**Background**
Regional builders of welding cells buy together, by yearly tender. They need a six-axis arc welding robot arm for trailer frames, scaffolding and farm machinery. Many seams lie inside corners, where loose cables catch on the clamps. The cells stand far from the maker, so local fitters must look after them.

**Goals**
- 500 arms a year, at a works cost of at most €9,000 each with torch and wire drive, without cabinet.
- Payload 6 kg; load moments of 16 N m about the forearm's roll and the wrist's bend, and 13 N m about the tool axis.
- Reach 2012 mm from the base's vertical axis to the wrist centre.
- Travel of at least ±150° at the base, ±170° in forearm roll, ±90° in wrist bend and ±180° at the tool.
- At least 140°/s on the three main axes and 270°/s on the wrist axes.
- Repeatability ±0.1 mm at the tool flange.
- Lubricant and wearing parts renewed, and zeros restored, on site with hand tools and simple gauges.

**Constraints**
- Forearm and wrist at most 230 mm wide, with no cable hanging free between wire drive and torch.
- At most 360 kg with a full 15 kg S300 spool (ISO 544), which the robot carries.
- IP54, amid spatter and grinding dust. Welding current to 350 A must not reach the robot's frame.
- Floor: four M16 anchors on a 335 mm square, two 12 mm dowels 260 × 340 mm apart.
- Tool flange: spigot Ø62 × 6, bore Ø44, eight M4 on Ø56, one 4 mm pin at radius 28. Torch shank Ø30.
- The buyers' cabinets supply 220 V three-phase servo power and 24 V for brakes through two size 16B connectors, and 24 V for the wire drive through an M16 socket; gas comes by 8 mm tube.
- The maker has machining, grinding, sheet-metal, welding and paint shops, and suppliers for castings, forgings, extrusions, mouldings, rubber, gears and electronics.

The designer's answer:

**Two metres of arm on one joint**

Reach fixes the skeleton. I put the shoulder 150 mm ahead of the base axis and make the lower arm 760. The forearm runs 1084 to the wrist centre, 200 above the elbow axis. Stretched out, that is 150 + 760 + √(200² + 1084²) = 2012 mm.

The worst static case is the arm level and straight. My mass estimates give 9.81 × (54 kg × 0.3 m + 34 × 0.85 + 18 × 1.45 + 4 × 1.9 + 6 × 2.13) ≈ 900 N m at J2, for lower arm, elbow with wire drive, forearm, wrist and payload. A spring balancer or a parallel link would lower this, but each adds mass and pivots, and the link also limits how far the arm folds. A size 110 cycloidal reducer is rated at 1078 N m, so I leave both out. Its 2695 N m peak leaves about 1800 for acceleration. The 3 kW motor gives 9.5 × 161 × 0.8 ≈ 1220 N m, so the reducer sets the limit.

J1 carries no gravity torque and could take a smaller drive. The cost aim decides against that: the same reducer and motor on both axes double the order quantity and halve the spares.

At J3 the elbow, forearm, wrist and payload need 9.81 × (34 × 0.09 + 18 × 0.7 + 4 × 1.1 + 6 × 1.36) ≈ 277 N m of the 412 that a size 40 reducer offers. About 13 kg of the forearm is castings. In iron they would gain 22 kg and about 150 N m, which uses up the reducer's rating, so every casting from the elbow outward is aluminium A356. Base, turret and lower arm stay iron, where weight costs less torque.

The lower arm is a hollow ductile-iron box on the robot's right. At its waist it is 154 × 82 mm with 9 mm walls, a section modulus of about 150,000 mm³. Even J2's whole peak torque there would mean only 18 MPa, so stiffness and sound casting govern the wall. Twelve M12 class 12.9 screws hold it to the reducer. At 70 kN each and a friction of 0.15 they grip 0.15 × 70 × (9 × 70 + 3 × 50) ≈ 8200 N m, three times the peak.

**The torch cable goes through the wrist**

A 20 mm cable led outside and bent to a radius of 100 stands some 200 mm off a wrist that may itself be only 230 wide. So the cable runs inside: from the wire drive on the elbow through a hollow J4, a forked forearm and the flange's 44 mm bore.

J4 is therefore a large-bore strain-wave unit, driven from the side by a 20:44 belt from a 400 W motor. An acetal sleeve of 45 mm bore keeps the cables off the fast drive shaft.

The wrist motors could sit behind the elbow and drive through nested shafts, but those would fill the bore I have just opened. On the J5 axis itself, a 106 mm motor outside a cheek would break the width limit. I lay both 200 W motors across a hump in the forearm, above the cable, where they cost only 2.2 kg × 9.81 × 0.69 m ≈ 15 N m at J3. A belt runs under each side cover. The covers' crowns stand 101.5 from the middle, so the forearm is 203 wide.

One belt drives a strain-wave unit on J5, rated at 22 N m. It needs 16 for the load and about 2 for the wrist's own weight. The other belt drives J6 through bevels and a ring gear on the hollow flange, 27.7:1 overall. That gives 0.64 × 27.7 × 0.85 ≈ 15 N m against 13. J4 has 76 N m for 16.

Repeatability is hardest at J6, whose gears have play. A pinion picked by tooth thickness and lapped with its ring, and shimmed bevels, keep 0.04 mm in each mesh. At the flange that is 0.04/40 + 0.04/15/5.33 ≈ 0.0015 rad, or ±0.045 mm at the bent torch's tip. The price is that pinion and flange are replaced as a pair.

Speed fits the motors. J1 and J2 at 160°/s need 4,290 of 5,000 rpm. J4 is tightest: 301°/s needs 5,520 of 6,000.

**Nine lines round a turning base**

Power, signals, gas, air and welding current must follow J1. A hollow reducer would pass them up the middle, but it pushes the motor aside and ends the sharing with J2. I screw the solid reducer's output to a pedestal in the base, stand the motor on the axis, and use the ring-shaped room around the pedestal. Two flat cable ribbons roll there on an acetal ring, with a bend radius of about 63 mm. That is only four diameters of the 16 mm welding cable, so its maker must confirm its flexing life there, or it must be split into thinner ones. A felt ring shuts the gap above.

From a box on the turret, a 28 mm conduit climbs through the hollow arm to a junction under the elbow's hood, and the welding cable runs up the arm's outside in its own clamps. The wire drive stands on a 10 mm phenolic foot, and a 2 mm phenolic sleeve lies between torch and clamp, so no welding current passes the bearings. The spool hangs on the turret, where its 15.7 kg loads only J1.

**Making 500 a year**

Dies for castings this large would load each arm with tool cost, so the castings are poured in sand. That asks for draft, cores that can stand, and 3 mm of stock on machined faces. Both J5 seats in the fork are bored in one set-up, since its two bearings must line up. Lids, panels and brackets are laser-cut, some with one bend. Gaskets are die-cut nitrile, 1.2 mm squeezed to 1. Shafts, adapters and the flange are turned; the torch clamp and face plate are milled. Reducers, motors with brakes and absolute encoders, belts, bearings, wire drive and torch are bought.

Assembly goes upward. The turret, with J1's motor and reducer already in it, is lowered onto the base and screwed from below. J2's drive and the lower arm follow, then an elbow built on the bench, neck, fork and wrist. The wrist's belts and covers, wire drive, spool and torch come last.

For service, J1's grease drains through a tube to the connector plate, and J2 and J3 have plugs of their own. Belts are tensioned by sliding the motor plates. Keys in grooves, pins in reamed holes and the torch bar's edge restore the zeros. With the cabinet off, the encoders would lose their count as soon as the old battery is unplugged, so a capacitor on the battery board should carry them through about 18 minutes of a battery change (0.47 F × 0.7 V / 0.3 mA).

**What the buyers get**

- Payload and moments: met on drive torque (J2 900 of 1078 N m, J5 18 of 22, J6 13 of 15). The reducers' tilting ratings are to be confirmed with the supplier.
- Reach: met, 2012 mm.
- Travel: met, with ±165° at the base, ±190° in roll, −105° to +110° in bend and ±210° at the tool; whether the torch cable stands the full twist is open (see below).
- Speed: met, 160°/s or more on the main axes and 301°/s or more at the wrist.
- Repeatability: to be tested.
- Width: met, 203 mm.
- No free cable: missed over the first 100 mm, from the wire drive to the elbow's belt cover, where the torch cable crosses straight and four thin wrist leads loop in the open. From there on they run inside the forearm and between its cheeks. Before release, a removable plastic cover must enclose that first stretch, with room for the leads to follow J4. Its shape has to be worked out round the wire drive's live motor and the gas and control lines, which cross the same space; it will be one more piece to take off before J4's belt can be reached.
- Mass: 318 kg with a full spool by estimate, inside 360; to be weighed.
- IP54 and insulation at 350 A: to be tested.
- Floor, flange, torch, spool and cabinet interfaces: met as given. The flange's pin hole leaves only 1 mm of metal to the spigot's edge.
- Site service: to be tested, above all the battery change, J4's belt, which comes off only with the torch cable and wrist leads unplugged, and the cable ribbons round J1.
- Cost: not costed; suppliers' prices and shop hours must be added up against the €9,000 before release. Shared J1 and J2 drives, sand patterns and flat sheet parts serve it.

Some weak spots stay open. The torch cable is gripped only at its ends, so J4 and J6 can twist its 1220 mm by up to 400°; it will wear and must be easy to change. Its maker has yet to say whether it stands that twist; if not, the torch needs a swivel. The wire conduit needs 2050 mm to follow the arm, and its loop hangs behind the robot; the buyers must be asked whether their cells leave it room. J4, J5 and J6 have software limits only; what an overrun does to the cable and leads must be worked out, and stops added if it tears them. J1's stop has just 5 mm of rubber, so a full-speed run into it will do damage. That one can't stay, as people may stand beyond it: before release it needs a buffer of longer stroke, on a stop worked out and tested to hold the stretched, loaded arm at full speed, and this may take some of the 15° that J1 has to spare each way. J2's stops, with 5 mm of urethane, and J3's, with two sleeves of 3, are hardly softer and need the same. The model still has the present short stops on all three joints, and it lacks the cover between the wire drive and the elbow's belt cover. Tensioning J4's belt means renewing the sealant under its motor plate.

design.py (build123d, millimetres) builds the pieces and their assembly, and ends with product, the parts list, where each made piece names the folder of its shop programs. Its other words: bodies: what moves as one, the first standing still; joins: how the copies of a body hold; joints: a tree, each at 0 in the pose drawn; couples: gears, screws, belts and cables; springs: their two ends; cables: drawn only; order: each copy with the way it comes from, and how far; show: about six seconds of the product at work; stands: false if it is held, hung or bolted down; mounted: what a wall, door or bench holds; yearly: how many are made in a year; spec: the ratings, loads, sizes and flows of such a product; drives: what moves each axis; tools: tool points with their payload. Part 1 of 6:

FILE: design.py
"""Six-axis arc welding robot with a hollow wrist: 6 kg payload, 2012 mm reach."""
import math
from collections import namedtuple
from functools import cache

from build123d import *


ADD, CUT, KEEP = Mode.ADD, Mode.SUBTRACT, Mode.INTERSECT
CENTRE = [(0, 0)]


def polar(radius, angle, centre=(0, 0)):
    return centre[0] + radius * math.cos(math.radians(angle)), centre[1] + radius * math.sin(math.radians(angle))


def circle_of(d, count, first=0, centre=(0, 0)):
    return [polar(d / 2, first + 360 * k / count, centre) for k in range(count)]


def grid(width, height, centre=(0, 0)):
    return [(centre[0] + u * width / 2, centre[1] + v * height / 2) for u, v in ((1, 1), (-1, 1), (-1, -1), (1, -1))]


def oblong(u0, v0, u1, v1, r):
    return [(u0, v0, r), (u1, v0, r), (u1, v1, r), (u0, v1, r)]


def shifted(points, centre):
    return [(u + centre[0], v + centre[1], *rest) for u, v, *rest in points]


def clusters(first):
    """The twelve output screws of a three-crank reducer: three on 140 and one on 100 in each cluster."""
    return [polar(r, first + third + side) for third in (0, 120, 240) for r, side in ((70, -16), (70, 0), (70, 16), (50, 0))]


# ---------------------------------------------------------------- Axes
# Each link has its own frame: x forward, y to the robot's left, z up, with the robot upright.
SHOULDER = (150, 515)  # J2: ahead of J1, above the floor
ARM_LENGTH = 760  # J2 to J3
ELBOW_RISE = 200  # J3 to J4
FOREARM_LENGTH = 1084  # J3 to the wrist centre, along J4
FLANGE_FACE = 100  # wrist centre to the tool flange
ARM_BACK, ELBOW_UP, WRIST_DOWN = 14, 13, 94
PAYLOAD = 6

# ---------------------------------------------------------------- Shop sizes
STOCK = 3  # left on castings where they are machined
FIT, EASY_FIT = 0.03, 0.13  # a pilot is so much under its seat: ground or bored, and large and milled
PRESS = 0.01  # a bearing's seat is so much under its outer ring, or so much over it where the ring must slide in; the ring also lies between shoulders
RUBBER_FIT = 0.3  # a rubber-cased seal is so much over its seat
SLIP = 0.02  # a dowel is pressed into one piece, and its hole in the other is so much larger
DOWEL_TRAVEL = 1  # the second dowel of a pair lies in a slot that is so much longer than wide, toward the first
LEAD_IN = 0.5
PITCH = {3: 0.5, 4: 0.7, 5: 0.8, 6: 1, 8: 1.25, 10: 1.5, 12: 1.75, 16: 2}
CLEAR = {3: 3.4, 4: 4.5, 5: 5.5, 6: 6.6, 8: 9, 10: 11, 12: 13.5}
HEAD = {3: 5.5, 4: 7, 5: 8.5, 6: 10, 8: 13, 10: 16, 12: 18}  # ISO 4762
DRILL_POINT = 140
COVER_SHEET = 2
GASKET_SHEET, GASKET = 1.2, 1  # as cut, and as squeezed
CONTACT_WASHER = {4: (4.3, 8, 0.5), 6: (6.4, 11, 0.7)}  # DIN 6798 A, under each earth lug
LOCK_WASHER = {4: (4.3, 7, 0.5), 5: (5.3, 9, 0.6), 8: (8.4, 13, 0.8)}  # ribbed, about as wide as a cap screw's head
EARTH_SPOT_D, EARTH_SPOT = 30, 1.5  # a spot face, kept bare of paint
# Each axis is set to zero, upright, by a key in two grooves (J1, J4), a pin in two reamed holes (J2, J3, J5), or the torch bar laid parallel to the face plate's edge (J6)
ZERO_KEY, ZERO_DEPTH, ZERO_PIN, SMALL_ZERO_PIN = 8, 3, 6, 4
Stop = namedtuple("Stop", "screw thread core_d sleeve_d")  # a steel post in a urethane sleeve
J2_STOP, J3_STOP, STOP_HEIGHT = Stop(16, 22, 24, 34), Stop(12, 18, 16, 22), 28

# ---------------------------------------------------------------- Bought drives
# Cycloidal reducers, measured from the output face: 110 size on J1 and J2, 40 size on J3.
Cycloid = namedtuple("Cycloid", "flange_d pilot_d output_d length flange_from flange_to case_holes case_screw output_holes cranks posts drain nose bearing disc ratio")
RV110 = Cycloid(244, 208, 182, 80, 27, 52, circle_of(226, 12, 15), 10, clusters(0), circle_of(104, 3, 60), circle_of(120, 3), (-74, 0), 12, 12, 9, 161)
RV40 = Cycloid(190, 160, 128, 70, 20, 44, circle_of(175, 12, 15), 8, [(u, v) for u in (-42, 42) for v in (-27, 0, 27)], circle_of(78, 2, 90), circle_of(88, 2), (0, -55), 10, 10, 7, 153)
OUTPUT_SCREW = 12
MOTOR_GAP = 18  # reducer's input end to the motor's flange
# Servo motors with brake and absolute encoder.
Servo = namedtuple("Servo", "frame corners flange pilot_d pilot_length circle screw shaft_d shaft_length key length cap_d cap_length")
SERVO_3000 = Servo(130, 165, 12, 110, 6, 145, 8, 22, 55, 6, 170, 92, 34)
SERVO_1300 = SERVO_3000._replace(length=132)
SERVO_400 = Servo(60, 80, 6, 50, 3, 70, 4, 14, 30, 5, 110, 44, 22)
SERVO_200 = SERVO_400._replace(length=84)
# O-rings (bore, cord), each squeezed by a fifth to a quarter.
MOTOR_RING, DRAIN_RING, RING_DEPTH = (110, 2), (10, 2), 1.5  # round a large motor's pilot, round a reducer's drain, and their recesses
CASE_CORD, CASE_GAP = 2.5, 2  # behind a reducer's case, in the corner of its bore
# Thin-section and miniature ball bearings: bore, outside, width.
B6900, B6810, B6811, B6813 = (10, 22, 6), (50, 65, 7), (55, 72, 9), (65, 85, 10)

# ---------------------------------------------------------------- Base
FOOT = oblong(-227.5, -192.5, 192.5, 192.5, 10)
FOOT_HEIGHT, BASE_PARTING, BASE_FLOOR, BASE_TOP = 26, 16, 14, 158
ANCHORS, ANCHOR_D = grid(335, 335), 18
BASE_DOWELS, BASE_DOWEL_D = [(130, 170), (-130, -170)], 12
EARTH_SCREW = [(-206, -173)]
DRUM_R, DRUM_WALL = 189, 12
BOX_REAR, BOX_HALF, BOX_NECK, BOX_TOP, BOX_WALL = -310, 160, 113, 148, 12
BOX_SIDE = [(-110, 150, 2), (-162, BOX_NECK, 25), (-196, BOX_NECK, 18), (-218, BOX_HALF, 14), (BOX_REAR - STOCK, BOX_HALF, 1)]
STOP_RIB = [(-180, 11, 2), (-257, 16, 4), (-257, -16, 4), (-180, -11, 2)]
BUFFER_WALL, BUFFER_FROM = 5, -191  # the rubber round the rib
J1_ZERO_FROM, DUST_SEAL, DUST_GROOVE_D, DUST_GROOVE = -206, (361, 373, 6), 377, 2  # the felt between base and turret, and its milled groove in the turret
J1_OUTPUT, PEDESTAL_D, PEDESTAL_STEP, PEDESTAL_ROOM, PEDESTAL_WALL = 78, 198, (240, 40), 168, 28  # heights
OUTPUT_PILOT = 4  # so deep a reducer's output sits in its seat
SLIDE_RING, SLIDE_THICK, SLIDE_SCREWS = (254, 338), 3, circle_of(265, 4, 45)  # its screws lie inside the cables' track
SLIDE_SLEEVE, SLIDE_FLANGE, SLIDE_SLEEVE_HOLE = (5.3, 7, SLIDE_THICK), (10, 2), 7.5  # flanged steel sleeves take the screws' force, as the acetal would creep under it
CONNECTOR_PLATE, CONNECTOR_PLATE_THICK = oblong(-159, 16.5, 159, 147.5, 3), 4
MAIN_PLUGS, PLUG_CUTOUT, PLUG_SCREWS = [(58, 82), (122, 82)], oblong(-17.5, -41, 17.5, 41, 3), grid(32, 103)  # size 16B housings: encoders, then power
WELD_STUD, GAS_PORTS, USER_PORT, PORT_THREAD, USER_THREAD = [(-60, 82)], [(-90, 58), (-90, 106)], [(-124, 82)], 12, 16
GREASE_OUTLET_AT, DRAIN_FACE, DRAIN_HEIGHT = [(-124, 44)], -100, 63  # a tube leads J1's drain from the pedestal's back to the connector plate
BOARD_AT, BOARD_SIZE, BOARD_HOLES, BOARD_THICK, STANDOFF = (-5, 106), (64, 42), grid(56, 34), 1.6, 10
BATTERY_AT, BATTERY_SCREWS, BATTERY_FOOT = (-5, 52), [(-35, 0), (35, 0)], 4
CAPACITOR, CAPACITOR_AT = (20, 7), (-21, 106)  # on the board; it keeps the encoders' count while the battery is changed
PLATE_EARTH, LUG_THICK, LUG_LENGTH = (90, 40), 1, 14
PLATE_SCREWS = [(y, z) for y in (-153, -90, 0, 90, 153) for z in (22.5, 141.5)] + [(-153, 82), (153, 82)]
# The harness rolls round J1 in two ribbons, left (1) and right (-1), each clamped to base and turret.
# A line's diameter, its place in the ribbon (outward, toward the loop's inside), and its place in the turret's slot
Strand = namedtuple("Strand", "side d out inward slot")
HARNESS = {"J1 power": Strand(1, 11, -12.5, -2, (11, 6)), "J2 power": Strand(1, 11, -0.5, -2, (0, 13)), "arm power": Strand(1, 12, 12, -2, (-11, 6)), "earth": Strand(1, 4, -6.5, 6.5, (6, 23)),
           "welding": Strand(-1, 16, -10.5, 0, (8, -8)), "gas": Strand(-1, 8, 2.5, -4.3, (-2, -19)), "air": Strand(-1, 8, 2.5, 4.3, (-4, -3)),
           "signal": Strand(-1, 10, 12.5, -3.3, (-12, -15)), "user": Strand(-1, 6, 12.5, 5.7, (-13, -5))}
RIBBON_R, RIBBON_HALF, CLAMP_ANGLE, CLAMP_RISE, CLAMP_FOOT, HARNESS_CLAMP_SPAN = 155, 8.5, 150, 15, 3, 28
HARNESS_CLAMP_SCREWS = [polar(way * HARNESS_CLAMP_SPAN / 2, side * CLAMP_ANGLE + 90, polar(RIBBON_R, side * CLAMP_ANGLE)) for side in (1, -1) for way in (1, -1)]

# ---------------------------------------------------------------- Turret
RIM_R, RIM_UNDER, RIM_TOP, HUB_D, WELL_FLOOR = 228, 161, 186, 262, 196
HUB_FACE, J1_MOTOR = J1_OUTPUT + RV110.flange_to, J1_OUTPUT + RV110.length + MOTOR_GAP
J1_PASSAGE, ADAPTER_SCREWS, ADAPTER_THICK = 172, circle_of(188, 6, 30), MOTOR_GAP - CASE_GAP
POINTER_HALF, POINTER_UNDER = 28, 151  # the tab that meets the rib on the base
BODY_R, BODY_WALL = 198, 11
BODY_Y = (-170, -112, -45, 40, 100, 160)
BODY_ROWS = {176: (101, 163, 193, 194, 171, 117), 245: (120, 184, 207, 201, 173, 117), 314: (150, 220, 235, 223, 187, 121),
             383: (180, 251, 262, 249, 211, 134), 452: (205, 277, 286, 273, 232, 146), 521: (218, 294, 302, 288, 244, 153)}  # height: the front's x at each y
UPRIGHT_R, UPRIGHT_RIGHT, UPRIGHT_LEFT, UPRIGHT_WALL = 134, -112, -35, 23
J2_OUTPUT = -138
J2_MOTOR = J2_OUTPUT + RV110.length + MOTOR_GAP
DECK = 290
UPRIGHT_SIDE = [(-260, 150, 20), (214, 150, 20), (*SHOULDER, UPRIGHT_R), (-318, 470, -325), (-50, DECK + 10, -20), (-260, DECK - 30, 20)]
LEFT_SLOPE = [(UPRIGHT_LEFT, 720, 0), (UPRIGHT_LEFT, 545, 90), (45, 425, 400), (140, DECK - 10, 90), (260, DECK - 10, 0), (260, 720, 0)]
RIGHT_SCOOP = [(UPRIGHT_RIGHT + 1, 720, 0), (-260, 720, 0), (-260, 170, 0), (-215, 190, 0), (UPRIGHT_RIGHT + 1, 310, 110)]
ZERO_LUG = [(118, 630, 2), (186, 630, 2), (180, 696, 4), (126, 696, 4)]
SIDE_FACE, LEFT_PAD, WELL_REAR, BOX_FRONT = -250, 230, -85, -103
SIDE_BOX = [(-128, 182, 26), (116, 182, 18), (106, 245, 60), (72, DECK - 1, 40), (-128, DECK - 1, 3)]
REAR_ARC = [(-218, 131, 226), (-243, -74, 226), (-160, -168, 20), (-127, -180, 22)]
REAR_DECK = [(45, 130, 5), (45, LEFT_PAD + STOCK, 8), (-82, LEFT_PAD + STOCK, 10), (-112, 205, 20), *REAR_ARC, (-127, -225, 1), (-40, -225, 1), (-40, 130, 5)]
TOP_COVER = [(-68, SIDE_FACE, 3), (-68, -125, 20), (-88, -95, 20), (-88, 208, 10), (-112, 205, 20), *REAR_ARC, (-127, SIDE_FACE, 3)]
TOP_OPENING = [(BOX_FRONT, -158, 10), (BOX_FRONT, 188, 6), (-207, 122, 205), (-229, -70, 205), (-152, -158, 10)]
TOP_SCREWS = [(-78, -240), (-78, -150), (-95, -40), (-95, 80), (-97, 198), *(polar(226, a) for a in (140, 175, 212))]
SIDE_SCREWS = [(-58, 282.5), (40, 282.5), (-108, 190), (-2, 188.5), (100, 190), (-121.5, 250)]
NOTCH_AT, NOTCH_TILT, NOTCH_WIDTH, NOTCH_DEPTH, NOTCH_PLUG = (94, 246), 21, 40, 36, 6  # a spare cable way, shut by a rubber plug
BOX_BLEND = [(-212, 0), (-192, 3), (-172, 10), (-150, 22), (-122, 37)]  # y, and how far the side box's front flares into the body there
EYE_AT, SECOND_EYE = [(-18, -160)], [(-18, 208)]  # it is hoisted folded, by two eyes and a third sling round the elbow; the left eye is screwed in for that only
J2_RANGE, J2_OVERRUN, J2_STOP_R, J2_STOP_SCREW = (-100, 155), 3, 168, 12
J2_STOP_LEAD = J2_OVERRUN + 2 * math.degrees(math.asin((J2_STOP.sleeve_d + HEAD[J2_STOP_SCREW]) / 4 / J2_STOP_R))
J2_STOP_SCREWS = [polar(J2_STOP_R, 90 - limit - math.copysign(J2_STOP_LEAD, limit), SHOULDER) for limit in J2_RANGE]  # the arm's post meets their heads
J2_ZERO = (23, 151)  # from the axis, with the arm upright
TURRET_TOOLING, TOOLING_D = [polar(116, angle) for angle in (0, 60, 120, 180)], 6.8  # for the screws that hold the hub on the mill
SPOOL_PAD_SCREWS = grid(80, 56, (-18, 236))
GREASE_SCREW = 8
TURRET_BLOCK, TURRET_BLOCK_SPAN = (-142, 104), 76  # where the encoders' lines branch
TURRET_BLOCK_SCREWS = [(TURRET_BLOCK[0], TURRET_BLOCK[1] + way * TURRET_BLOCK_SPAN / 2) for way in (-1, 1)]
TURRET_SOCKETS = (-19, 0, 19)  # along the block: to the elbow, J1 and J2
SLOT_AT, SLOT, WELL_PORT, WELL_PORT_D = (-155, 0), oblong(-20, -50, 20, 50, 19), (100, 240), 44
HARNESS_SLOT = shifted(SLOT, SLOT_AT)
WELL_LEADS = [(-9, -6, 11), (9, -6, 7), (-9, 8, 11), (9, 8, 7)]  # place in the port, and diameter: power and encoder of J1, then of J2
TURRET_EARTH = (-178, 69)
CONDUIT_GLAND, WELD_GLAND, CONDUIT_D, WELD_CABLE_D = (-87, 250), (-40, 256), 28, HARNESS["welding"].d  # the conduit is a braided sleeve, bore 26
CONDUIT_THREAD, WELD_THREAD = 36, 25
CONDUIT_LINES = {"arm power": (12, -6.5, -2), "encoders": (9, 3, -7.5), "air": (8, 8.5, -0.5), "gas": (8, 4.5, 7.5), "user": (6, -4, 8)}  # diameter and place; they fill 58 % of the bore
SPOOL_AT, SPOOL_D, SPOOL_WIDTH, NARROW_SPOOL, SPOOL_BORE, SPINDLE_COLLAR = (-200, 395), 300, 103, 100, 50.5, 8  # an S300 spool of welding wire, ISO 544, at its widest and narrowest
BRAKE_WASHER, BRAKE_SPRING, BRAKE_GAP, SPINDLE_NOSE = (40.5, 68, 2), (4, 52, 43, 5), 25, 40  # the spring's wire, outside, free length and turns, and its length as fitted
BRACKET_THICK, BRACKET_BEND = 6, 8
MAST_FROM, MAST_TO, MAST_TOP, MAST_TAB = -335, -275, 575, 86
COUPLING_AT = ((MAST_FROM + MAST_TO) / 2, LEFT_PAD + BRACKET_THICK + SPINDLE_COLLAR + SPOOL_WIDTH / 2)  # over the spool's middle
COUPLING_BUSH_D, COUPLING_BUSH_FLANGE, INLET_D, INLET_LENGTH = 18, 4, 30, 24
SPOOL_ARM = [(36, 194, 10), (36, 278, 10), (-70, 278, 40), (-140, 420, 40), (MAST_TO, 480, 30)]
SPOOL_HEEL = [(MAST_FROM, 400, 60), (-110, 194, 50)]

# ---------------------------------------------------------------- Lower arm
ARM_SIDE = [(0, 0, 128), (1477, 430, -1400), (0, ARM_LENGTH, 96), (-1477, 430, -1400)]
ARM_BOW = [(-110, -150, 1), (-169, 72, 60), (324, 380, -520), (-160.5, 705, 60), (-101.5, 880, 1), (-155, 880, 1), (-356, 762, -200), (232, 356, 510), (-376, -16, -200), (-175, -150, 1)]
ARM_CROWN, ARM_WALL, ARM_EDGE = 2, 9, 14
ARM_INNER, ARM_TOP_INNER, J2_SCREW_FACE, J3_SCREW_FACE, J3_OUTPUT = -114, -103, -170, -136, -111
LOWER_POCKET, UPPER_POCKET = [(0, 0, 113), (0, 172, 56)], [(0, 640, 52), (0, ARM_LENGTH, 80)]
ARM_HOLLOW = (128, 668)  # from and to, along the arm
J2_SCREWS, ARM_VENT = clusters(90), [(0, RV110.drain[0])]
CLAMP_SEATS = [(265, -275), (539, -251)]  # along the arm, and the seat's y
CONDUIT_SEATS = [(190, -190), (622, -164)]
CLAMP_SPAN, CONDUIT_SPAN, SADDLE_SHEET = 36, 56, 1.5
STOP_R, J2_POST, J2_POST_FACE = 108, [(0, J2_STOP_R)], UPRIGHT_RIGHT - 2 - STOP_HEIGHT
J2_POST_BOSS_R, J2_POST_SEAT_D = 20, 76
J2_POST_WEB = [(*J2_POST[0], J2_POST_BOSS_R), (0, ARM_HOLLOW[0], J2_POST_SEAT_D / 2)]  # inside the arm, it backs the post's seat and ties its boss to the hub
J3_ZERO = polar(STOP_R, -72)  # from the axis, with the forearm level
STOP_LUG = polar(STOP_R, 229, (0, ARM_LENGTH))

# ---------------------------------------------------------------- Elbow
J3_FLANGE, J3_MOTOR = J3_OUTPUT + RV40.flange_to, J3_OUTPUT + RV40.length + MOTOR_GAP
J4_AXIS = (0, ELBOW_RISE)
ELBOW_LEG = [(0, 0, 110), (256, 160, 48), (205, 176, 30), (112, 150, -50)]
LEG_RIGHT, LEG_LEFT, CUP_D, ELBOW_WALL = -62, 35, 190, 9
BELT_FACE, J4_MOTOR_FACE, J4_WALL, J4_SEAT, NOSE = 122, 154, 270, 283, 318
BARREL = [(0, 140, 0), (60, 140, 0), (80, 205, 120), (84, 280, 150), (76, 304, 20), (75.5, NOSE + STOCK, 0), (0, NOSE + STOCK, 0)]
J4_MOTOR_AXIS = (129, ELBOW_RISE)
J4_MOTOR_HOLE, J4_MOTOR_LAND = 56, 64  # the motor's plate shuts the belt case on this faced ring, with flange sealant
BELT_CASE = [(*J4_AXIS, 60), (*J4_MOTOR_AXIS, 52)]
BELT_COVER_SCREWS = [*(polar(53, a, J4_AXIS) for a in (90, 135, 225, 270)), *(polar(45, a, J4_MOTOR_AXIS) for a in (-100, -35, 35, 100))]
HOOD_FACE, HOOD_TOP, HOOD_WALL = -84, -150, 4
HOOD_PAD = [(128, 140, 20), (204, 124, 40), (292, 160, 30), (292, 246, 35), (242, 284, 30), (128, 284, 22)]
HOOD_RIM = [(86, 136, 9), (140, 104, 9), *HOOD_PAD[1:], (126, 196, 60)]
HOOD_CROWN = [(100, 139, 9), (137, 118, 9), (188, 160, 40), (240, 190, 25), (240, 243, 25), (214, 264, 18), (166, 264, 18), (152, 190, 60)]
HOOD_SCREWS = [(280, 228), (278, 184), (212, 139), (142, 268), (226, 272)]
HOOD_MIDDLE, HOOD_SCREW_FACE, HOOD_MOUTH, HOOD_MOUTH_D, HOOD_PORT = (205, 205), -94, (114, 121), 46, (-106, 232)
PAD_WINDOW, PAD_WINDOW_D, LEG_PORT, LEG_PORT_D = (214, 205), 60, (150, 52), 36
MOUTH_Y, MOUTH_LEAN, HOLDER_SCREWS = -114, 30, [(30, 42), (30, 56)]  # the conduit's holder: its screws beside and along the conduit
ELBOW_LEADS = [(-6, -6, 9), (6, -6, 7), (-6, 6, 6), (6, 6, 6)]  # place in the leg's port, and diameter: power and encoder of J3, then of J4
ELBOW_EARTH = (180, 254)
BUFFERS = [polar(STOP_R, a) for a in (-26, 54)]
FEEDER_PAD, FEEDER_PAD_SCREWS = 116, grid(44, 44, (-32, -14))
ELBOW_BOSS = (222, 0)
# The junction under the hood shuts the pad's window. Its sockets (place, diameter): power and encoders of the arm, air, and four for the wrist
ELBOW_BLOCK, ELBOW_BLOCK_HEIGHT, ELBOW_BLOCK_SCREWS, SOCKET_HEIGHT = (78, 62), 18, grid(66, 66), 6
ARM_SOCKETS = {"arm power": (-13, -14, 23), "encoders": (14, -17, 17), "air": (19, 2, 12)}
WRIST_SOCKETS = [(u, 18, 11) for u in (-19.5, -6.5, 6.5, 19.5)]
BELT_COVER_DOWELS, DOWEL = [polar(53, 180, J4_AXIS), polar(45, 0, J4_MOTOR_AXIS)], (4, 12)
BELT_COVER_THICK, FEEDER_FOOT = 16, 10
FEEDER_SHELF, FEEDER_LIP, FEEDER_SCREWS = (-166, -50, 4, 46), (-76, 42), grid(70, 58, (-115, -1))  # the lip's end and depth

# ---------------------------------------------------------------- J4 strain-wave unit
J4_FIXED_D, J4_OUTPUT_D, J4_OUTPUT = 118, 136, 333
J4_FIXED_SCREWS = circle_of(100, 8, 22.5)
NECK_SCREWS = [polar(62, side + a) for side in (90, 270) for a in (-40, -18, 18, 40)]
J4_RATIO, J5_RATIO = 50, 80
J4_ZERO = (62, 84)
WAVE_SCREWS, WAVE_COLLAR_D, WAVE_REAR, WAVE_FRONT, SHAFT_BORE = circle_of(68, 4, 45), 78, 276, 320, 50
WAVE_PILOT, WAVE_PILOT_LENGTH, SHAFT_FLANGE = 55, 3, 6

# ---------------------------------------------------------------- T5 belt stages
BELT_PITCH, BELT_WIDTH, BELT_BACK, PULLEY_WIDTH, PULLEY_UNDER, PULLEY_SHIFT = 5, 10, 1, 12.5, 0.85, -0.3
MOTOR_TEETH, J4_TEETH, J6_TEETH = 20, 44, 52
PULLEY_FROM = 18.5  # a motor's flange to its pulley

# ---------------------------------------------------------------- Neck and forearm
NECK_R, NECK_REAR, NECK_FRONT, NECK_BORE, NECK_FLAT = 76, NOSE + 1, 525, 72, 66
FLUTE_FROM, FLUTE_TO, NECK_SCREW_FACE = 350, 506, 347
FLUTE = [(6, 90, 0), (8, 41, 22), (90, 35, 0), (90, 90, 0)]
PANEL, PANEL_WINDOW, PANEL_SCREWS = oblong(372, -33, 514, 33, 32), oblong(390, -20, 496, 20, 19), grid(82, 54, (443, 0))
SLEEVE_D, SLEEVE_BORE, SLEEVE_REAR, SLEEVE_FRONT = 48, 45, 109, 351
FORK_PILOT, FORK_WALL, FORK_SCREW_FACE = 80, 541, 509
FORK_SCREWS, FORK_DOWEL = [polar(58, side + a) for side in (90, 270) for a in (-29, 29)], [(58, 0)]  # they go in from the neck's flutes
FORK_TOOLING, CHEEK_PLUGS = [(582, 84), (793, 88)], [(990, 22)]  # for the screws that hold the fork on the mill
FORK_SIDE = [(577, 4, 22), (640, 8, 30), (775, -195, -198), (FOREARM_LENGTH, 0, 57), (745, -130, 250), (597, 71, 42)]
CHEEK_INNER, CHEEK_WEB, CHEEK_FACE, CHEEK_RIM, FORK_CROWN = 66, 72, 84, 6, 5
CHEEK_BOSS_R, CHEEK_FILLET = 5.5, 4  # the fillet at the rim's root feeds the cover screws' bosses in the mould
FORK_CHIN = [(0, NECK_FRONT - 8), (NECK_R, NECK_FRONT - 8), (NECK_R + 0.5, 548, 80), (82, 600, 150), (80, 700), (0, 700)]
FORK_THROAT = [(0, FORK_WALL), (65, FORK_WALL, 2), (68, 600, 100), (72, 670, 60), (260, 840), (260, 1200), (0, 1200)]
FORK_MOUTH = [(549, -110, 0), (900, -110, 0), (900, -60, 0), (700, -8, 0), (612, -32, 150), (549, -78, 0)]
TUNNEL_ROOF, MOTOR_FLOOR, WRIST_LEAD_D = 26, 33, 5
FORK_TUNNEL = [(530, -110, 0), (1170, -110, 0), (1170, 140, 0), (850, 140, 0), (838, 94, 10), (800, 76, 40), (790, TUNNEL_ROOF, 14), (596, TUNNEL_ROOF, 14), (592, 70, 8), (530, 70, 0)]
MOTOR_ROOM, MOTOR_WALL = oblong(608, MOTOR_FLOOR, 778, 108, 10), 53
WRIST_MOTORS = {-1: (655, 68), 1: (725, 68)}  # right: J6, left: J5
LEAD_WINDOW, LEAD_WINDOW_Y = oblong(-20, -10, 20, 10, 9), 31  # under each motor's sockets
MOTOR_PLATE, MOTOR_PLATE_THICK, PLATE_SLOTS, MOTOR_SEAT = oblong(-50, -32, 50, 32, 8), 4, grid(82, 40), 62
COVER_SCREWS = [(566, -5), (563, 76), (680, 109), (826, 101), (945, 78), (1055, 56.5), (1133.5, -6), (1031, -39.5), (912, -14), (770, 10.5), (645, -14)]
COVER_CROWN, COVER_CROWN_R, COVER_FLAT, COVER_WALL, COVER_SCREW_FACE = 101.5, 340, (0, 56), 3.5, 91
WRIST_AXIS = (FOREARM_LENGTH, 0)

# ---------------------------------------------------------------- Wrist
EAR_R, EAR_INNER, EAR_OUTER = 47, 27, 63
HOUSING_R, HOUSING_REAR, HOUSING_FACE, GEAR_ROOM, GEAR_FLOOR = 63, 44, 88, 108, 58
CORNER_SCREWS, CORNER_R, PLATE_DOWELS = grid(101, 101), 11, [(-39, 55), (39, -55)]
FACE_PLATE_HALF, FACE_PLATE_FRONT, FACE_RING_D = 64, 94, 110
SPIGOT_D, TOOL_BORE, TOOL_SCREWS, TOOL_PIN = 62, 44, circle_of(56, 8, 22.5), [(0, -28)]
J5_FLANGE_D, J5_BODY_D, J5_OUTPUT_D, J5_OUTPUT = 90, 72, 70, 42  # strain-wave unit
J5_FIXED_SCREWS, J5_OUTPUT_SCREWS, J5_OUTPUT_THREAD = circle_of(82, 8, 22.5), circle_of(57, 4, 45), 9
J5_SCREW_FACE, BACK_FACE_D, BACK_FACE_DEPTH, BACK_FACE_REACH, DRIVER_HOLE = 29.5, 38, 6, 15.5, 6.5  # the output screws go in from between the ears, and a driver reaches them through the right ear
J5_ZERO = [polar(50, 35)]
ZERO_PLUG_D, ZERO_PLUG_LENGTH, ZERO_PLUG_STEM = 4.6, 7, (2.5, 5)
EAR_CAP_D, EAR_CAP_DEPTH = 40, 7
BEVEL_ROOM, BEVEL_FLOOR, TRUNNION_SCREWS = 44, -31, circle_of(54, 6, 30)
GEAR_MODULE, PINION_TEETH, RING_TEETH, GEAR_SHIFT, GEAR_FROM, GEAR_TO = 1, 15, 80, 0.3, 62, 72
PINION_AXIS = (-GEAR_MODULE * (PINION_TEETH + RING_TEETH) / 2, 0)
PINION_SHOULDER, KEEPER_SCREW = 24, [polar(15, a, PINION_AXIS) for a in (75, -75)]
KEEPER_WASHER = (4.3, 12, 1)
WRIST_PLUGS = [(68, 0)]
BEVEL_MODULE, BEVEL_PINION, BEVEL_WHEEL, BEVEL_FACE, BEVEL_BORE, BEVEL_SET_SCREW = 1.25, 12, 24, 5.5, 8, 12.5
BEVEL_KEY, BEVEL_KEY_FROM, BEVEL_KEY_TO, BEVEL_KEY_FLOOR = 2, 9, 21, 2.8  # DIN 6885 for an 8 mm shaft
# Each mesh keeps 0.04 of play: the pinion is picked from three grades of tooth thickness and lapped with its ring, and the bevels are shimmed. That is 5.2 arc minutes at J6, 0.045 each way at the wire's tip.
BACKLASH, BEVEL_SHIM = 0.02, 0.5  # off each gear's teeth
FRONT_BEARING, FLANGE_SEAL, REAR_SEAL, FLANGE_SHIM = 76, (62, 76, 6), (50, 58, 4), 0.5
PLATE_DOWEL, PLATE_DOWEL_HOLE = (3, 10), 3.1  # the spigot centres the face plate; the dowels only keep it from turning, and have room in it
FACE_RING, FACE_GROOVE = (120, 1.5), (2.1, 1.15)  # O-ring, and its groove's width and depth
TRUNNION_RING, TRUNNION_RECESS = (45, 1), 0.8
TRUNNION_SPIGOT, TRUNNION_INNER, TRUNNION_SHOULDER, TRUNNION_OUTER, CROSS_SHAFT_END = 4, 65, 70, 80, 89
PLATE_QUARTER = [(FACE_PLATE_HALF, 22, 30), (61, 38, 30), (61, 61, 12), (38, 61, 30), (22, FACE_PLATE_HALF, 30)]

# ---------------------------------------------------------------- Torch, along J6
ADAPTER_REAR, ADAPTER_STEP, ADAPTER_FRONT, ADAPTER_D, ADAPTER_RING_D, ADAPTER_SCREW_FACE = 95, 111, 128, 84, 74, 123.5
BAR_INNER, BAR_THICK, BAR_HALF, BAR_FROM, BAR_SLOT = -35, 10, 16, 107, oblong(138, -5, 186, 5, 4.9)
BAR_SCREWS, BLOCK_SCREWS = [(113, 0), (123, 0)], [(200, 0), (214, 0)]
BAR_DOWELS, BLOCK_DOWELS, BAR_DOWEL_DEPTH = [(118, -7.5), (118, 7.5)], [(207, -9), (207, 9)], 5.5
INDEX_PIN, INDEX_LUG = (15, -20), 4  # it lets the torch into its clamp one way only
BLOCK_FROM, BLOCK_TO, TORCH_D, SLIT, PINCH_Z, PINCH_FACE = 192, 222, 30, 3, 22, -13
BLOCK_SECTION = [(-BAR_HALF, BAR_INNER, 2), (BAR_HALF, BAR_INNER, 2), (24, -14, 4), (24, 20, 4), (15, 31, 4), (-15, 31, 4), (-24, 20, 4), (-24, -14, 4)]
BOOT_REAR, TORCH_REAR, TORCH_INSULATION = 122, 160, 2
NECK_START, NECK_BEND_AT, NECK_BEND, NECK_BEND_R, TORCH_NECK_D = 352, 368, 22, 70, 17
NECK_STRAIGHT, COLLAR_LENGTH, INSULATOR_LENGTH, NOZZLE_LENGTH, NOZZLE_D = 52, 9, 15, 68, 22


# ================================================================ Sketches and features
UNIT = {"X": Vector(1, 0, 0), "Y": Vector(0, 1, 0), "Z": Vector(0, 0, 1)}


def way(side):
    return UNIT[side[1]] * (1 if side[0] == "+" else -1)


def point(axis, level, at):
    """Across X a place is (y, z), across Y it is (x, z), across Z it is (x, y)."""
    u, v = at
    return Vector(*{"X": (level, u, v), "Y": (u, level, v), "Z": (u, v, level)}[axis])


def across(axis, level):
    return {"X": Plane.YZ.offset(level), "Y": Plane.XZ.offset(-level), "Z": Plane.XY.offset(level)}[axis]


def spots(side, level, points=CENTRE, turn=0):
    """Places on a face, each with its z pointing to that side."""
    planes = (Plane(point(side[1], level, at), x_dir=UNIT["Y" if side[1] == "X" else "X"], z_dir=way(side)) for at in points)
    return [plane.location * Rot(0, 0, turn) for plane in planes]


def corner_wheels(corners, inset=0):
    """The circles that round a polygon given counter-clockwise as (u, v, radius); hollow corners get a negative radius."""
    wheels = []
    for before, (u, v, r), after in zip(corners[-1:] + corners[:-1], corners, corners[1:] + corners[:1]):
        a, b = Vector(u - before[0], v - before[1]).normalized(), Vector(after[0] - u, after[1] - v).normalized()
        bulge = math.copysign(1, a.cross(b).Z)
        radius = bulge * max(r - bulge * inset, 0.5) if r else 0
        reach = (inset + radius) / (1 + a.dot(b))
        wheels.append((u - (a.Y + b.Y) * reach, v + (a.X + b.X) * reach, radius))
    return wheels


def wheel_arcs(wheels):
    """Start, middle and end of each arc of a band laid counter-clockwise round circles."""
    normals = [math.atan2(b[1] - a[1], b[0] - a[0]) + math.asin((a[2] - b[2]) / math.dist(a[:2], b[:2])) - math.pi / 2 for a, b in zip(wheels, wheels[1:] + wheels[:1])]
    arcs = []
    for (u, v, r), start, end in zip(wheels, normals[-1:] + normals[:-1], normals):
        sweep = (end - start) % math.tau if r > 0 else -((start - end) % math.tau)
        arcs.append([(u + r * math.cos(start + sweep * t), v + r * math.sin(start + sweep * t)) for t in (0, 0.5, 1)])
    return arcs


def band(wheels, inset=0):
    """A face bounded by circles (u, v, radius) and the tangents between them."""
    arcs = wheel_arcs([(u, v, r - inset) for u, v, r in wheels])
    with BuildSketch() as sketch:
        with BuildLine():
            for arc, following in zip(arcs, arcs[1:] + arcs[:1]):
                if math.dist(arc[0], arc[1]) > 1e-4:
                    ThreePointArc(*arc)
                Line(arc[2], following[0])
        make_face()
    return sketch.sketch


def outline(corners, inset=0):
    """A polygon with rounded corners."""
    area = sum(a[0] * b[1] - a[1] * b[0] for a, b in zip(corners, corners[1:] + corners[:1]))
    corners = [(*corner, 0)[:3] for corner in corners]
    return band(corner_wheels(corners if area > 0 else corners[::-1], inset))


def discs(d, points=CENTRE, bore=0):
    with BuildSketch() as sketch:
        with Locations(*points):
            Circle(d / 2)
            if bore:
                Circle(bore / 2, mode=CUT)
    return sketch.sketch


def prism(sketch, axis, start, end, mode=ADD):
    extrude(across(axis, start) * sketch, amount=abs(end - start), dir=UNIT[axis] * math.copysign(1, end - start), mode=mode)


def barrel(d, axis, start, end, points=CENTRE, mode=ADD, bore=0):
    prism(discs(d, points, bore), axis, start, end, mode)


def lofted(axis, sections, mode=ADD, ruled=True):
    """Through (level, sketch) sections; ruled, it gives drafted walls."""
    loft([across(axis, level) * sketch for level, sketch in sections], ruled=ruled, mode=mode)


def spun(profile):
    """A solid about Z from a half section of (radius, height) or (radius, height, rounding)."""
    with BuildPart() as part:
        revolve(Plane.XZ * outline(profile), Axis.Z)
    return part.part


def revolved(profile, side="+Z", points=CENTRE, level=0, mode=ADD):
    body = spun(profile)
    with Locations(*spots(side, level, points)):
        add(body, mode=mode)


def edges_at(part, axis, level):
    return part.edges().filter_by(lambda edge: all(abs(edge.position_at(t).dot(UNIT[axis]) - level) < 1e-3 for t in (0, 0.3, 0.6, 1)))


# Machined features. side: where the tool comes from; top and floor: levels along that axis.
Faced = namedtuple("Faced", "side floor")
Pocket = namedtuple("Pocket", "side top floor corners")
Seat = namedtuple("Seat", "side top floor d at fit cored island", defaults=(CENTRE, False, False, 0))
Drilled = namedtuple("Drilled", "side top floor d at")
Reamed = namedtuple("Reamed", "side top floor d at")
Tapped = namedtuple("Tapped", "side top depth m at through", defaults=(False,))


def zero_groove(side, face, start, end, v=0):
    """Along the face's first axis."""
    return Pocket(side, face, face + (-ZERO_DEPTH if side[0] == "+" else ZERO_DEPTH), oblong(start, v - ZERO_KEY / 2, end, v + ZERO_KEY / 2, ZERO_KEY / 2 - 0.1))


def dowel_slot(side, top, floor, pair):
    """For the second of two dowels: it holds across the line between them, and leaves their distance free."""
    (u0, v0), (u, v) = pair
    width = DOWEL[0] + SLIP
    half_u, half_v = ((width + DOWEL_TRAVEL * (abs(apart) > width)) / 2 for apart in (u - u0, v - v0))
    return Pocket(side, top, floor, oblong(u - half_u, v - half_v, u + half_u, v + half_v, DOWEL[0] / 2 - 0.1))


def drill_tip(d):
    return d / 2 / math.tan(math.radians(DRILL_POINT / 2))


def tap_drill(hole):
    """Diameter and full depth of the drill under a thread."""
    return round((hole.m - PITCH[hole.m]) * 10 + 0.01) / 10, hole.depth + 2 * PITCH[hole.m]


def hole_section(hole):
    if isinstance(hole, Tapped):
        d, depth = tap_drill(hole)
        below = [(0, -hole.depth)] if hole.through else [(d / 2, -hole.depth), (d / 2, -depth), (0, -depth - drill_tip(d))]
        return [(0, 0.5), (hole.m / 2, 0.5), (hole.m / 2, -hole.depth), *below]
    r, depth = hole.d / 2, abs(hole.top - hole.floor)
    if isinstance(hole, Seat):
        mouth = [(r + LEAD_IN, STOCK + 1), (r + LEAD_IN, 0), (r, -LEAD_IN)] if hole.fit else [(r, STOCK + 1)]
        return [(hole.island / 2, STOCK + 1), *mouth, (r, -depth), (hole.island / 2, -depth)]
    return [(0, 0.5), (r, 0.5), (r, -depth), (0, -depth - drill_tip(hole.d))]


def machine(features):
    """Cuts a table of machined features into the part that is being built: faces and seats first, then the holes."""
    holes = []
    for feature in features:
        axis, out = feature.side[1], 1 if feature.side[0] == "+" else -1
        if isinstance(feature, Faced):
            prism(outline(oblong(-1500, -1500, 1500, 1500, 0)), axis, feature.floor, feature.floor + out * 20, CUT)
        elif isinstance(feature, Pocket):
            prism(outline(feature.corners), axis, feature.floor, feature.top + out * (STOCK + 1), CUT)
        elif isinstance(feature, Seat):
            revolved(hole_section(feature), feature.side, feature.at, feature.top, CUT)
        else:
            holes += placed(spun(hole_section(feature)), spots(feature.side, feature.top, feature.at))
    if holes:
        add(holes, mode=CUT)


def placed(piece, places, frame=Location()):
    return [frame * place * piece for place in places]


def motor_holes(motor, centre=(0, 0)):
    return circle_of(motor.circle, 4, 45, centre)


def motor_seat(side, face, wall, centre=(0, 0)):
    """Pilot, O-ring recess and threads for a 130-frame servo, and the grease port beside it."""
    into = -1 if side[0] == "+" else 1
    return [Seat(side, face, face + into * RING_DEPTH, MOTOR_RING[0] + 3 * MOTOR_RING[1], [centre]),
            Seat(side, face + into * RING_DEPTH, face + into * (wall + 1), SERVO_3000.pilot_d, [centre], fit=True, cored=True),
            Tapped(side, face, wall, SERVO_3000.screw, motor_holes(SERVO_3000, centre), True),
            Tapped(side, face, wall, GREASE_SCREW, [grease_port(centre)], True)]


def drain_seat(side, face, at):
    """The recess for the O-ring where a reducer's drain crosses its output face."""
    return Seat(side, face, face + (-RING_DEPTH if side[0] == "+" else RING_DEPTH), DRAIN_RING[0] + 2 * DRAIN_RING[1] + 0.5, at)


def grease_port(centre=(0, 0)):
    return polar(73, 90, centre)


# ================================================================ Base
BOX_PLAN = BOX_SIDE + [(x, -y, r) for x, y, r in reversed(BOX_SIDE)]
PEDESTAL_UNDER = J1_OUTPUT - PEDESTAL_WALL
BASE_DRAIN = [RV110.drain]
BASE_CUTS = [
    Faced("-Z", 0),
    Seat("-Z", PEDESTAL_UNDER, PEDESTAL_UNDER, PEDESTAL_ROOM - 6),
    Drilled("-Z", PEDESTAL_UNDER, J1_OUTPUT + STOCK + 5, CLEAR[OUTPUT_SCREW], RV110.output_holes),
    Tapped("-Z", 0, BASE_FLOOR, 5, SLIDE_SCREWS, True),
    Tapped("-Z", 0, BASE_FLOOR, 5, HARNESS_CLAMP_SCREWS, True),
    Drilled("-Z", 0, FOOT_HEIGHT + 1, ANCHOR_D, ANCHORS),
    Reamed("-Z", 0, FOOT_HEIGHT + 1, BASE_DOWEL_D, BASE_DOWELS),
    Tapped("-Z", 0, FOOT_HEIGHT, 6, EARTH_SCREW, True),
    Faced("+Z", BASE_TOP),
    Seat("+Z", J1_OUTPUT + OUTPUT_PILOT, J1_OUTPUT, RV110.output_d, fit=True),
    drain_seat("+Z", J1_OUTPUT, BASE_DRAIN),
    Drilled("+Z", J1_OUTPUT, DRAIN_HEIGHT - 5, 9, BASE_DRAIN),
    Seat("+Z", FOOT_HEIGHT, FOOT_HEIGHT - EARTH_SPOT, EARTH_SPOT_D, EARTH_SCREW),
    zero_groove("+Z", BASE_TOP, STOP_RIB[1][0] + 4, J1_ZERO_FROM),
    Faced("-X", BOX_REAR),
    Tapped("-X", BOX_REAR, 10, 5, PLATE_SCREWS),
]
DRAIN_PORT = [(0, DRAIN_HEIGHT)]
DRAIN_CUTS = [Drilled("-X", DRAIN_FACE, RV110.drain[0] - 2, 6.8, DRAIN_PORT), Tapped("-X", DRAIN_FACE, 12, GREASE_SCREW, DRAIN_PORT)]


@cache
def base_outside():
    with BuildPart() as base:
        lofted("Z", [(-STOCK, outline(FOOT, 0.5)), (BASE_PARTING, outline(FOOT)), (FOOT_HEIGHT, outline(FOOT, 0.3))])
        revolved([(0, BASE_PARTING), (DRUM_R + 2.5, BASE_PARTING), (DRUM_R + 2.5, FOOT_HEIGHT + 0.5), (DRUM_R, FOOT_HEIGHT + 4, 6),
                  (DRUM_R - 2.5, BASE_TOP + STOCK), (0, BASE_TOP + STOCK)])
        add(connector_box())
        lofted("Z", [(BOX_TOP - 4, outline(STOP_RIB)), (BASE_TOP + STOCK, outline(STOP_RIB, 0.6))])
        under = PEDESTAL_UNDER - STOCK
        revolved([(0, -STOCK), (PEDESTAL_ROOM / 2 + 3, -STOCK), (PEDESTAL_ROOM / 2, under, 3), (0, under)], mode=CUT)
    return base.part


def connector_box():
    with BuildPart() as box:
        lofted("Z", [(BASE_PARTING, outline(BOX_PLAN)), (BOX_TOP, outline([(x - 1 if x < BOX_REAR else x, y, r) for x, y, r in BOX_PLAN], 2.3))])
    return box.part


@cache
def base_room():
    """The ring in which the harness rolls round J1, and the inside of the connector box."""
    step_d, step = PEDESTAL_STEP
    top = J1_OUTPUT + OUTPUT_PILOT
    with BuildPart() as room:
        revolved([(0, top), (PEDESTAL_D / 2, top, 2), (PEDESTAL_D / 2 + 1, step, 5), (step_d / 2, step, 4), (step_d / 2 + 1, BASE_FLOOR, 6),
                  (DRUM_R - DRUM_WALL, BASE_FLOOR, 8), (DRUM_R - DRUM_WALL, BASE_TOP + 10), (0, BASE_TOP + 10)])
        side = [(-135, BOX_NECK - BOX_WALL - 2, 2), (-205, BOX_NECK - BOX_WALL - 2, 25), (-227, BOX_HALF - BOX_WALL - 1, 6), (BOX_REAR - 15, BOX_HALF - BOX_WALL - 1, 1)]
        prism(outline(side + [(x, -y, r) for x, y, r in reversed(side)]), "Z", BASE_PARTING + BOX_WALL, BOX_TOP - BOX_WALL)
    return room.part


def make_base():
    with BuildPart() as base:
        add(base_outside())
        add(base_room(), mode=CUT)
        machine(BASE_CUTS + DRAIN_CUTS[:1])
        machine(DRAIN_CUTS[1:])
    return base.part


# ================================================================ Turret
J2_FLANGE = J2_OUTPUT + RV110.flange_to
J2_CASE_SCREWS = shifted(RV110.case_holes, SHOULDER)
DUST_SEAT = Seat("-Z", RIM_UNDER, RIM_UNDER + DUST_GROOVE, DUST_GROOVE_D, island=DUST_SEAL[0])

TURRET_CUTS = [
    Faced("-Z", HUB_FACE),
    Seat("-Z", HUB_FACE, J1_MOTOR, RV110.pilot_d, fit=True, cored=True),
    Tapped("-Z", HUB_FACE, 24, RV110.case_screw, RV110.case_holes),
    Tapped("-Z", J1_MOTOR, 14.5, 8, ADAPTER_SCREWS),
    Tapped("-Z", RIM_UNDER, 10, 5, HARNESS_CLAMP_SCREWS),
    Drilled("-Z", HUB_FACE, WELL_FLOOR + 1, TOOLING_D, TURRET_TOOLING),
    zero_groove("-Z", RIM_UNDER, -RIM_R - ZERO_KEY, J1_ZERO_FROM),
    DUST_SEAT,
    Faced("-Y", SIDE_FACE),
    Tapped("-Y", SIDE_FACE, 10, 5, SIDE_SCREWS),
    Seat("-Y", UPRIGHT_RIGHT, UPRIGHT_RIGHT, 2 * UPRIGHT_R + 6, [SHOULDER], island=RV110.flange_d - 10),
    Seat("-Y", UPRIGHT_RIGHT, J2_FLANGE, RV110.flange_d + 1, [SHOULDER], cored=True),
    Seat("-Y", J2_FLANGE, J2_OUTPUT + RV110.length + CASE_GAP, RV110.pilot_d, [SHOULDER], fit=True, cored=True),
    Tapped("-Y", J2_FLANGE, 24, RV110.case_screw, J2_CASE_SCREWS),
    Seat("-Y", UPRIGHT_RIGHT + 1, UPRIGHT_RIGHT + 2, 22, J2_STOP_SCREWS),
    Tapped("-Y", UPRIGHT_RIGHT + 2, UPRIGHT_WALL, J2_STOP_SCREW, J2_STOP_SCREWS, True),
    Reamed("-Y", UPRIGHT_RIGHT + 2, UPRIGHT_RIGHT + 27, ZERO_PIN, shifted([J2_ZERO], SHOULDER)),
    Seat("+Y", UPRIGHT_LEFT, J2_MOTOR, 178, [SHOULDER]),
    *motor_seat("+Y", J2_MOTOR, MOTOR_GAP - CASE_GAP, SHOULDER),
    Faced("+Y", LEFT_PAD),
    Tapped("+Y", LEFT_PAD, 16, 8, SPOOL_PAD_SCREWS),
    Pocket("+Z", DECK, DECK, [(-55, -285, 26), (-55, 240, 26), (-270, 240, 26), (-270, -285, 26)]),
    Tapped("+Z", DECK, 10, 5, TOP_SCREWS),
    Tapped("+Z", DECK - 1, 30.5, 16, EYE_AT),
    Seat("+Z", WELL_FLOOR, WELL_FLOOR - EARTH_SPOT, EARTH_SPOT_D, [TURRET_EARTH]),
]
TURRET_JIG_CUTS = [Tapped("+Z", DECK - 2, 30.5, 16, SECOND_EYE), Tapped("+Z", WELL_FLOOR, 13.5, 6, TURRET_BLOCK_SCREWS), Tapped("+Z", WELL_FLOOR - EARTH_SPOT, 11, 6, [TURRET_EARTH])]


def turret_cone(inset=0):
    """The body that leans forward from the round rim to the shoulder."""
    sections = []
    for z, front in BODY_ROWS.items():
        rim = [polar(BODY_R, -120), (0, -BODY_R), *zip(front, BODY_Y), (0, BODY_R), polar(BODY_R, 120)]
        rim = [polar(math.hypot(x, y) - inset, math.degrees(math.atan2(y, x))) for x, y in rim]
        with BuildSketch() as section:
            with BuildLine():
                add(Edge.make_spline([Vector(at) for at in rim], parameters=[-120, -90, *(math.degrees(math.asin(y / BODY_R)) for y in BODY_Y), 90, 120]))
                Line(rim[-1], rim[0])
            make_face()
        sections.append((z, section.sketch))
    with BuildPart() as cone:
        lofted("Z", sections, ruled=False)
    return cone.part


@cache
def turret_upright():
    with BuildPart() as upright:
        add(turret_cone())
        prism(outline(oblong(-40, max(BODY_ROWS) - 6, 320, 700, 0)), "Y", UPRIGHT_RIGHT - 10, UPRIGHT_LEFT + 10)
        prism(band(UPRIGHT_SIDE), "Y", -260, 260, KEEP)
        prism(outline(LEFT_SLOPE), "X", -300, 400, CUT)
        prism(outline(RIGHT_SCOOP), "X", -300, 400, CUT)
    return upright.part


@cache
def turret_outside():
    with BuildPart() as turret:
        add(turret_upright())
        revolved([(0, HUB_FACE - STOCK), (HUB_D / 2 - 1, HUB_FACE - STOCK), (HUB_D / 2, RIM_UNDER, 4), (RIM_R, RIM_UNDER), (RIM_R - 0.6, RIM_TOP, 6),
                  (BODY_R + 4, RIM_TOP, 16), (BODY_R - 14, RIM_TOP + 40), (0, RIM_TOP + 40)])
        tab = oblong(RIM_R - 24, -POINTER_HALF, RIM_R - 2.5, POINTER_HALF, 2)
        lofted("Z", [(POINTER_UNDER, outline(tab, 0.4)), (RIM_UNDER + 1, outline(tab))])
        barrel(2 * UPRIGHT_R - 2, "Y", UPRIGHT_RIGHT - STOCK, UPRIGHT_RIGHT + 5, [SHOULDER])
        prism(outline(ZERO_LUG), "Y", UPRIGHT_RIGHT + 2, UPRIGHT_RIGHT + 26)
        prism(band([(*J2_STOP_SCREWS[0], 19), (*SHOULDER, 90)]), "Y", UPRIGHT_RIGHT + 1.5, UPRIGHT_RIGHT + UPRIGHT_WALL)
        prism(outline(SIDE_BOX), "Y", SIDE_FACE - STOCK, UPRIGHT_RIGHT + 5)
        lofted("Y", [(y, outline([(x + flare * (x > 0) + 60 * (x < 0), z, r) for x, z, r in SIDE_BOX], 0.6)) for y, flare in BOX_BLEND], ruled=False)
        prism(outline(REAR_DECK), "Z", RIM_TOP - 6, DECK - 2)
        prism(outline(TOP_COVER, 1), "Z", DECK - 6, DECK + STOCK)
    return turret.part


@cache
def turret_room():
    """The well of the J1 motor, and the cable box round its back and right side."""
    with BuildPart() as room:
        add(turret_cone(BODY_WALL))
        prism(outline(oblong(WELL_REAR, UPRIGHT_RIGHT + 1 + UPRIGHT_WALL, 330, 260, 14)), "Z", WELL_FLOOR, 560, KEEP)
        prism(band([(-260, 150, 20), *UPRIGHT_SIDE[1:3], (-260, 640, 20)], BODY_WALL), "Y", -260, 260, KEEP)
        barrel(2 * UPRIGHT_R - 8, "Y", UPRIGHT_RIGHT, UPRIGHT_LEFT + 0.5, [SHOULDER], CUT)
        barrel(180, "Y", J2_MOTOR + STOCK, 0, [SHOULDER])
        barrel(J1_PASSAGE, "Z", J1_MOTOR - 10, WELL_FLOOR + 2)
        prism(outline(TOP_OPENING), "Z", WELL_FLOOR, DECK + 10)
        prism(outline(SIDE_BOX, 13), "Y", SIDE_FACE - 10, UPRIGHT_RIGHT + 4)
        with Locations(*spots("-Y", SIDE_FACE + NOTCH_DEPTH, [NOTCH_AT], NOTCH_TILT)):
            Box(50, NOTCH_WIDTH, NOTCH_DEPTH + 10, align=(Align.CENTER, Align.CENTER, Align.MIN))
        prism(outline(HARNESS_SLOT), "Z", RIM_UNDER - 10, WELL_FLOOR + 2)
        barrel(WELL_PORT_D, "X", WELL_REAR - 25, WELL_REAR + 5, [WELL_PORT])
        barrel(36, "Z", DECK - 46, DECK, EYE_AT, CUT)
    return room.part


def make_turret():
    with BuildPart() as turret:
        add(turret_outside())
        add(turret_room(), mode=CUT)
        machine(TURRET_CUTS + TURRET_JIG_CUTS)
    return turret.part


# ================================================================ Lower arm
ELBOW_AXIS = (0, ARM_LENGTH)
J3_SCREWS = shifted(RV40.output_holes, ELBOW_AXIS)
ARM_TOP_VENT = [(0, ARM_LENGTH - RV40.drain[1])]


def clamp_screws(z, span):
    return [(-span / 2, z), (span / 2, z)]


ARM_CUTS = [
    Seat("+Y", ARM_INNER + 2, ARM_INNER, 294, cored=True),
    Seat("+Y", ARM_INNER + 2, J2_OUTPUT + RV110.flange_from - 16, RV110.flange_d + 1, cored=True),
    Seat("+Y", J2_OUTPUT + RV110.flange_from - 16, J2_OUTPUT, RV110.output_d, fit=True, cored=True),
    Drilled("+Y", J2_OUTPUT, J2_SCREW_FACE - STOCK - 1, CLEAR[OUTPUT_SCREW], J2_SCREWS),
    Seat("+Y", ARM_TOP_INNER + 1, ARM_TOP_INNER, 250, [ELBOW_AXIS], cored=True),
    Seat("+Y", ARM_TOP_INNER, J3_OUTPUT, RV40.output_d, [ELBOW_AXIS], fit=True, cored=True),
    Drilled("+Y", J3_OUTPUT, J3_SCREW_FACE - STOCK - 1, CLEAR[OUTPUT_SCREW], J3_SCREWS),
    drain_seat("+Y", J2_OUTPUT, ARM_VENT),
    drain_seat("+Y", J3_OUTPUT, ARM_TOP_VENT),
    Tapped("+Y", ARM_TOP_INNER, J3_STOP.thread + 3, J3_STOP.screw, [STOP_LUG]),
    Reamed("+Y", ARM_TOP_INNER, J3_SCREW_FACE - STOCK - 1, ZERO_PIN, shifted([J3_ZERO], ELBOW_AXIS)),
    Seat("+Y", J2_POST_FACE + 6, J2_POST_FACE, J2_POST_SEAT_D, J2_POST),
    Tapped("+Y", J2_POST_FACE, J2_POST_FACE - J2_SCREW_FACE + 2, J2_STOP.screw, J2_POST, True),
    Reamed("+Y", J2_POST_FACE, J2_POST_FACE - 14, ZERO_PIN, [J2_ZERO]),
    Seat("-Y", J2_SCREW_FACE, J2_SCREW_FACE, 216),
    Tapped("-Y", J2_SCREW_FACE, J2_OUTPUT - J2_SCREW_FACE, GREASE_SCREW, ARM_VENT, True),
    Seat("-Y", J3_SCREW_FACE, J3_SCREW_FACE, 140, [ELBOW_AXIS]),
    Tapped("-Y", J3_SCREW_FACE, J3_OUTPUT - J3_SCREW_FACE, GREASE_SCREW, ARM_TOP_VENT, True),
    *(Pocket("-Y", y - 2, y, oblong(-34, z - 13, 34, z + 13, 11)) for z, y in CLAMP_SEATS),
    *(Tapped("-Y", y, 9, 5, clamp_screws(z, CLAMP_SPAN)) for z, y in CLAMP_SEATS),
]
# The saddles' holes go right through, for the screws that hold the arm on the mill, so all four open on its inner face
CONDUIT_CUTS = [cut for z, y in CONDUIT_SEATS for cut in (Drilled("-Y", y, y + 36, 4.2, clamp_screws(z, CONDUIT_SPAN)), Tapped("-Y", y, 9, 5, clamp_screws(z, CONDUIT_SPAN)))]


def arm_form(inset=0):
    """The waisted side view, cut by the bow that takes the arm clear of the folded forearm."""
    reach = ARM_SIDE[0][2] + 7
    with BuildPart() as form:
        lofted("X", [(x, band(bow(inset + crown))) for x, crown in ((-reach, ARM_CROWN), (0, 0), (reach, ARM_CROWN))])
        prism(band(ARM_SIDE, inset), "Y", -300, -80, KEEP)
    return form.part


def bow(inset):
    return [(y, z, r - inset) if abs(r) > 1 else (y + (inset if y < -140 else -inset), z, r) for y, z, r in ARM_BOW]


def arm_bosses():
    """For the J2 stop post and the two zero pins."""
    with BuildPart() as bosses:
        prism(band([(*J2_POST[0], J2_POST_BOSS_R), (*J2_ZERO, 9)]), "Y", J2_SCREW_FACE - 2, J2_POST_FACE + 2)
        barrel(18, "Y", J3_SCREW_FACE - 2, ARM_TOP_INNER + 2, shifted([J3_ZERO], ELBOW_AXIS))
    return bosses.part


@cache
def arm_outside():
    with BuildPart() as arm:
        add(arm_form())
        flanks = arm.faces().filter_by(lambda face: abs(face.normal_at().Y) < 1e-6)
        rims = [edge for face in flanks for edge in face.edges() if abs(edge.tangent_at(0.5).Y) < 0.99]
        outer = [edge for edge in rims if any(edge in face.edges() for face in arm.faces() if face.normal_at().Y < -0.3)]
        fillet(outer, ARM_EDGE)
        fillet([edge for edge in arm.edges() if any(edge.is_same(rim) for rim in rims if rim not in outer)], 4)
        for z, y in CLAMP_SEATS:
            with BuildSketch() as boss:
                with Locations((0, z)):
                    Ellipse(30, 11)
            prism(boss.sketch, "Y", y - 2, y + 18)
        barrel(24, "Y", ARM_TOP_INNER - 22, ARM_TOP_INNER + 2, [STOP_LUG])
        add(arm_bosses())
    return arm.part


@cache
def arm_room():
    """The two screw pockets, and the hollow between them that takes the harness."""
    with BuildPart() as pockets:
        prism(band(LOWER_POCKET), "Y", J2_SCREW_FACE - 2, -290)
        prism(band(UPPER_POCKET), "Y", J3_SCREW_FACE - 2, -290)
        barrel(2 * (ARM_WALL + 2 * ARM_CROWN - ARM_BOW[2][2]), "X", -140, 140, [ARM_BOW[2][:2]], CUT)
    with BuildPart() as room:
        add(arm_form(ARM_WALL))
        prism(outline(oblong(-140, ARM_HOLLOW[0], 140, ARM_HOLLOW[1], 0)), "Y", -300, -80, KEEP)
        add(pockets.part)
        add(arm_bosses(), mode=CUT)
        prism(band(J2_POST_WEB), "Y", J2_SCREW_FACE - 2, J2_POST_FACE + 2, CUT)
        for (z, y), back in zip(CONDUIT_SEATS, (-158, -132)):
            barrel(18, "Y", y, back, clamp_screws(z, CONDUIT_SPAN), CUT)
    return room.part
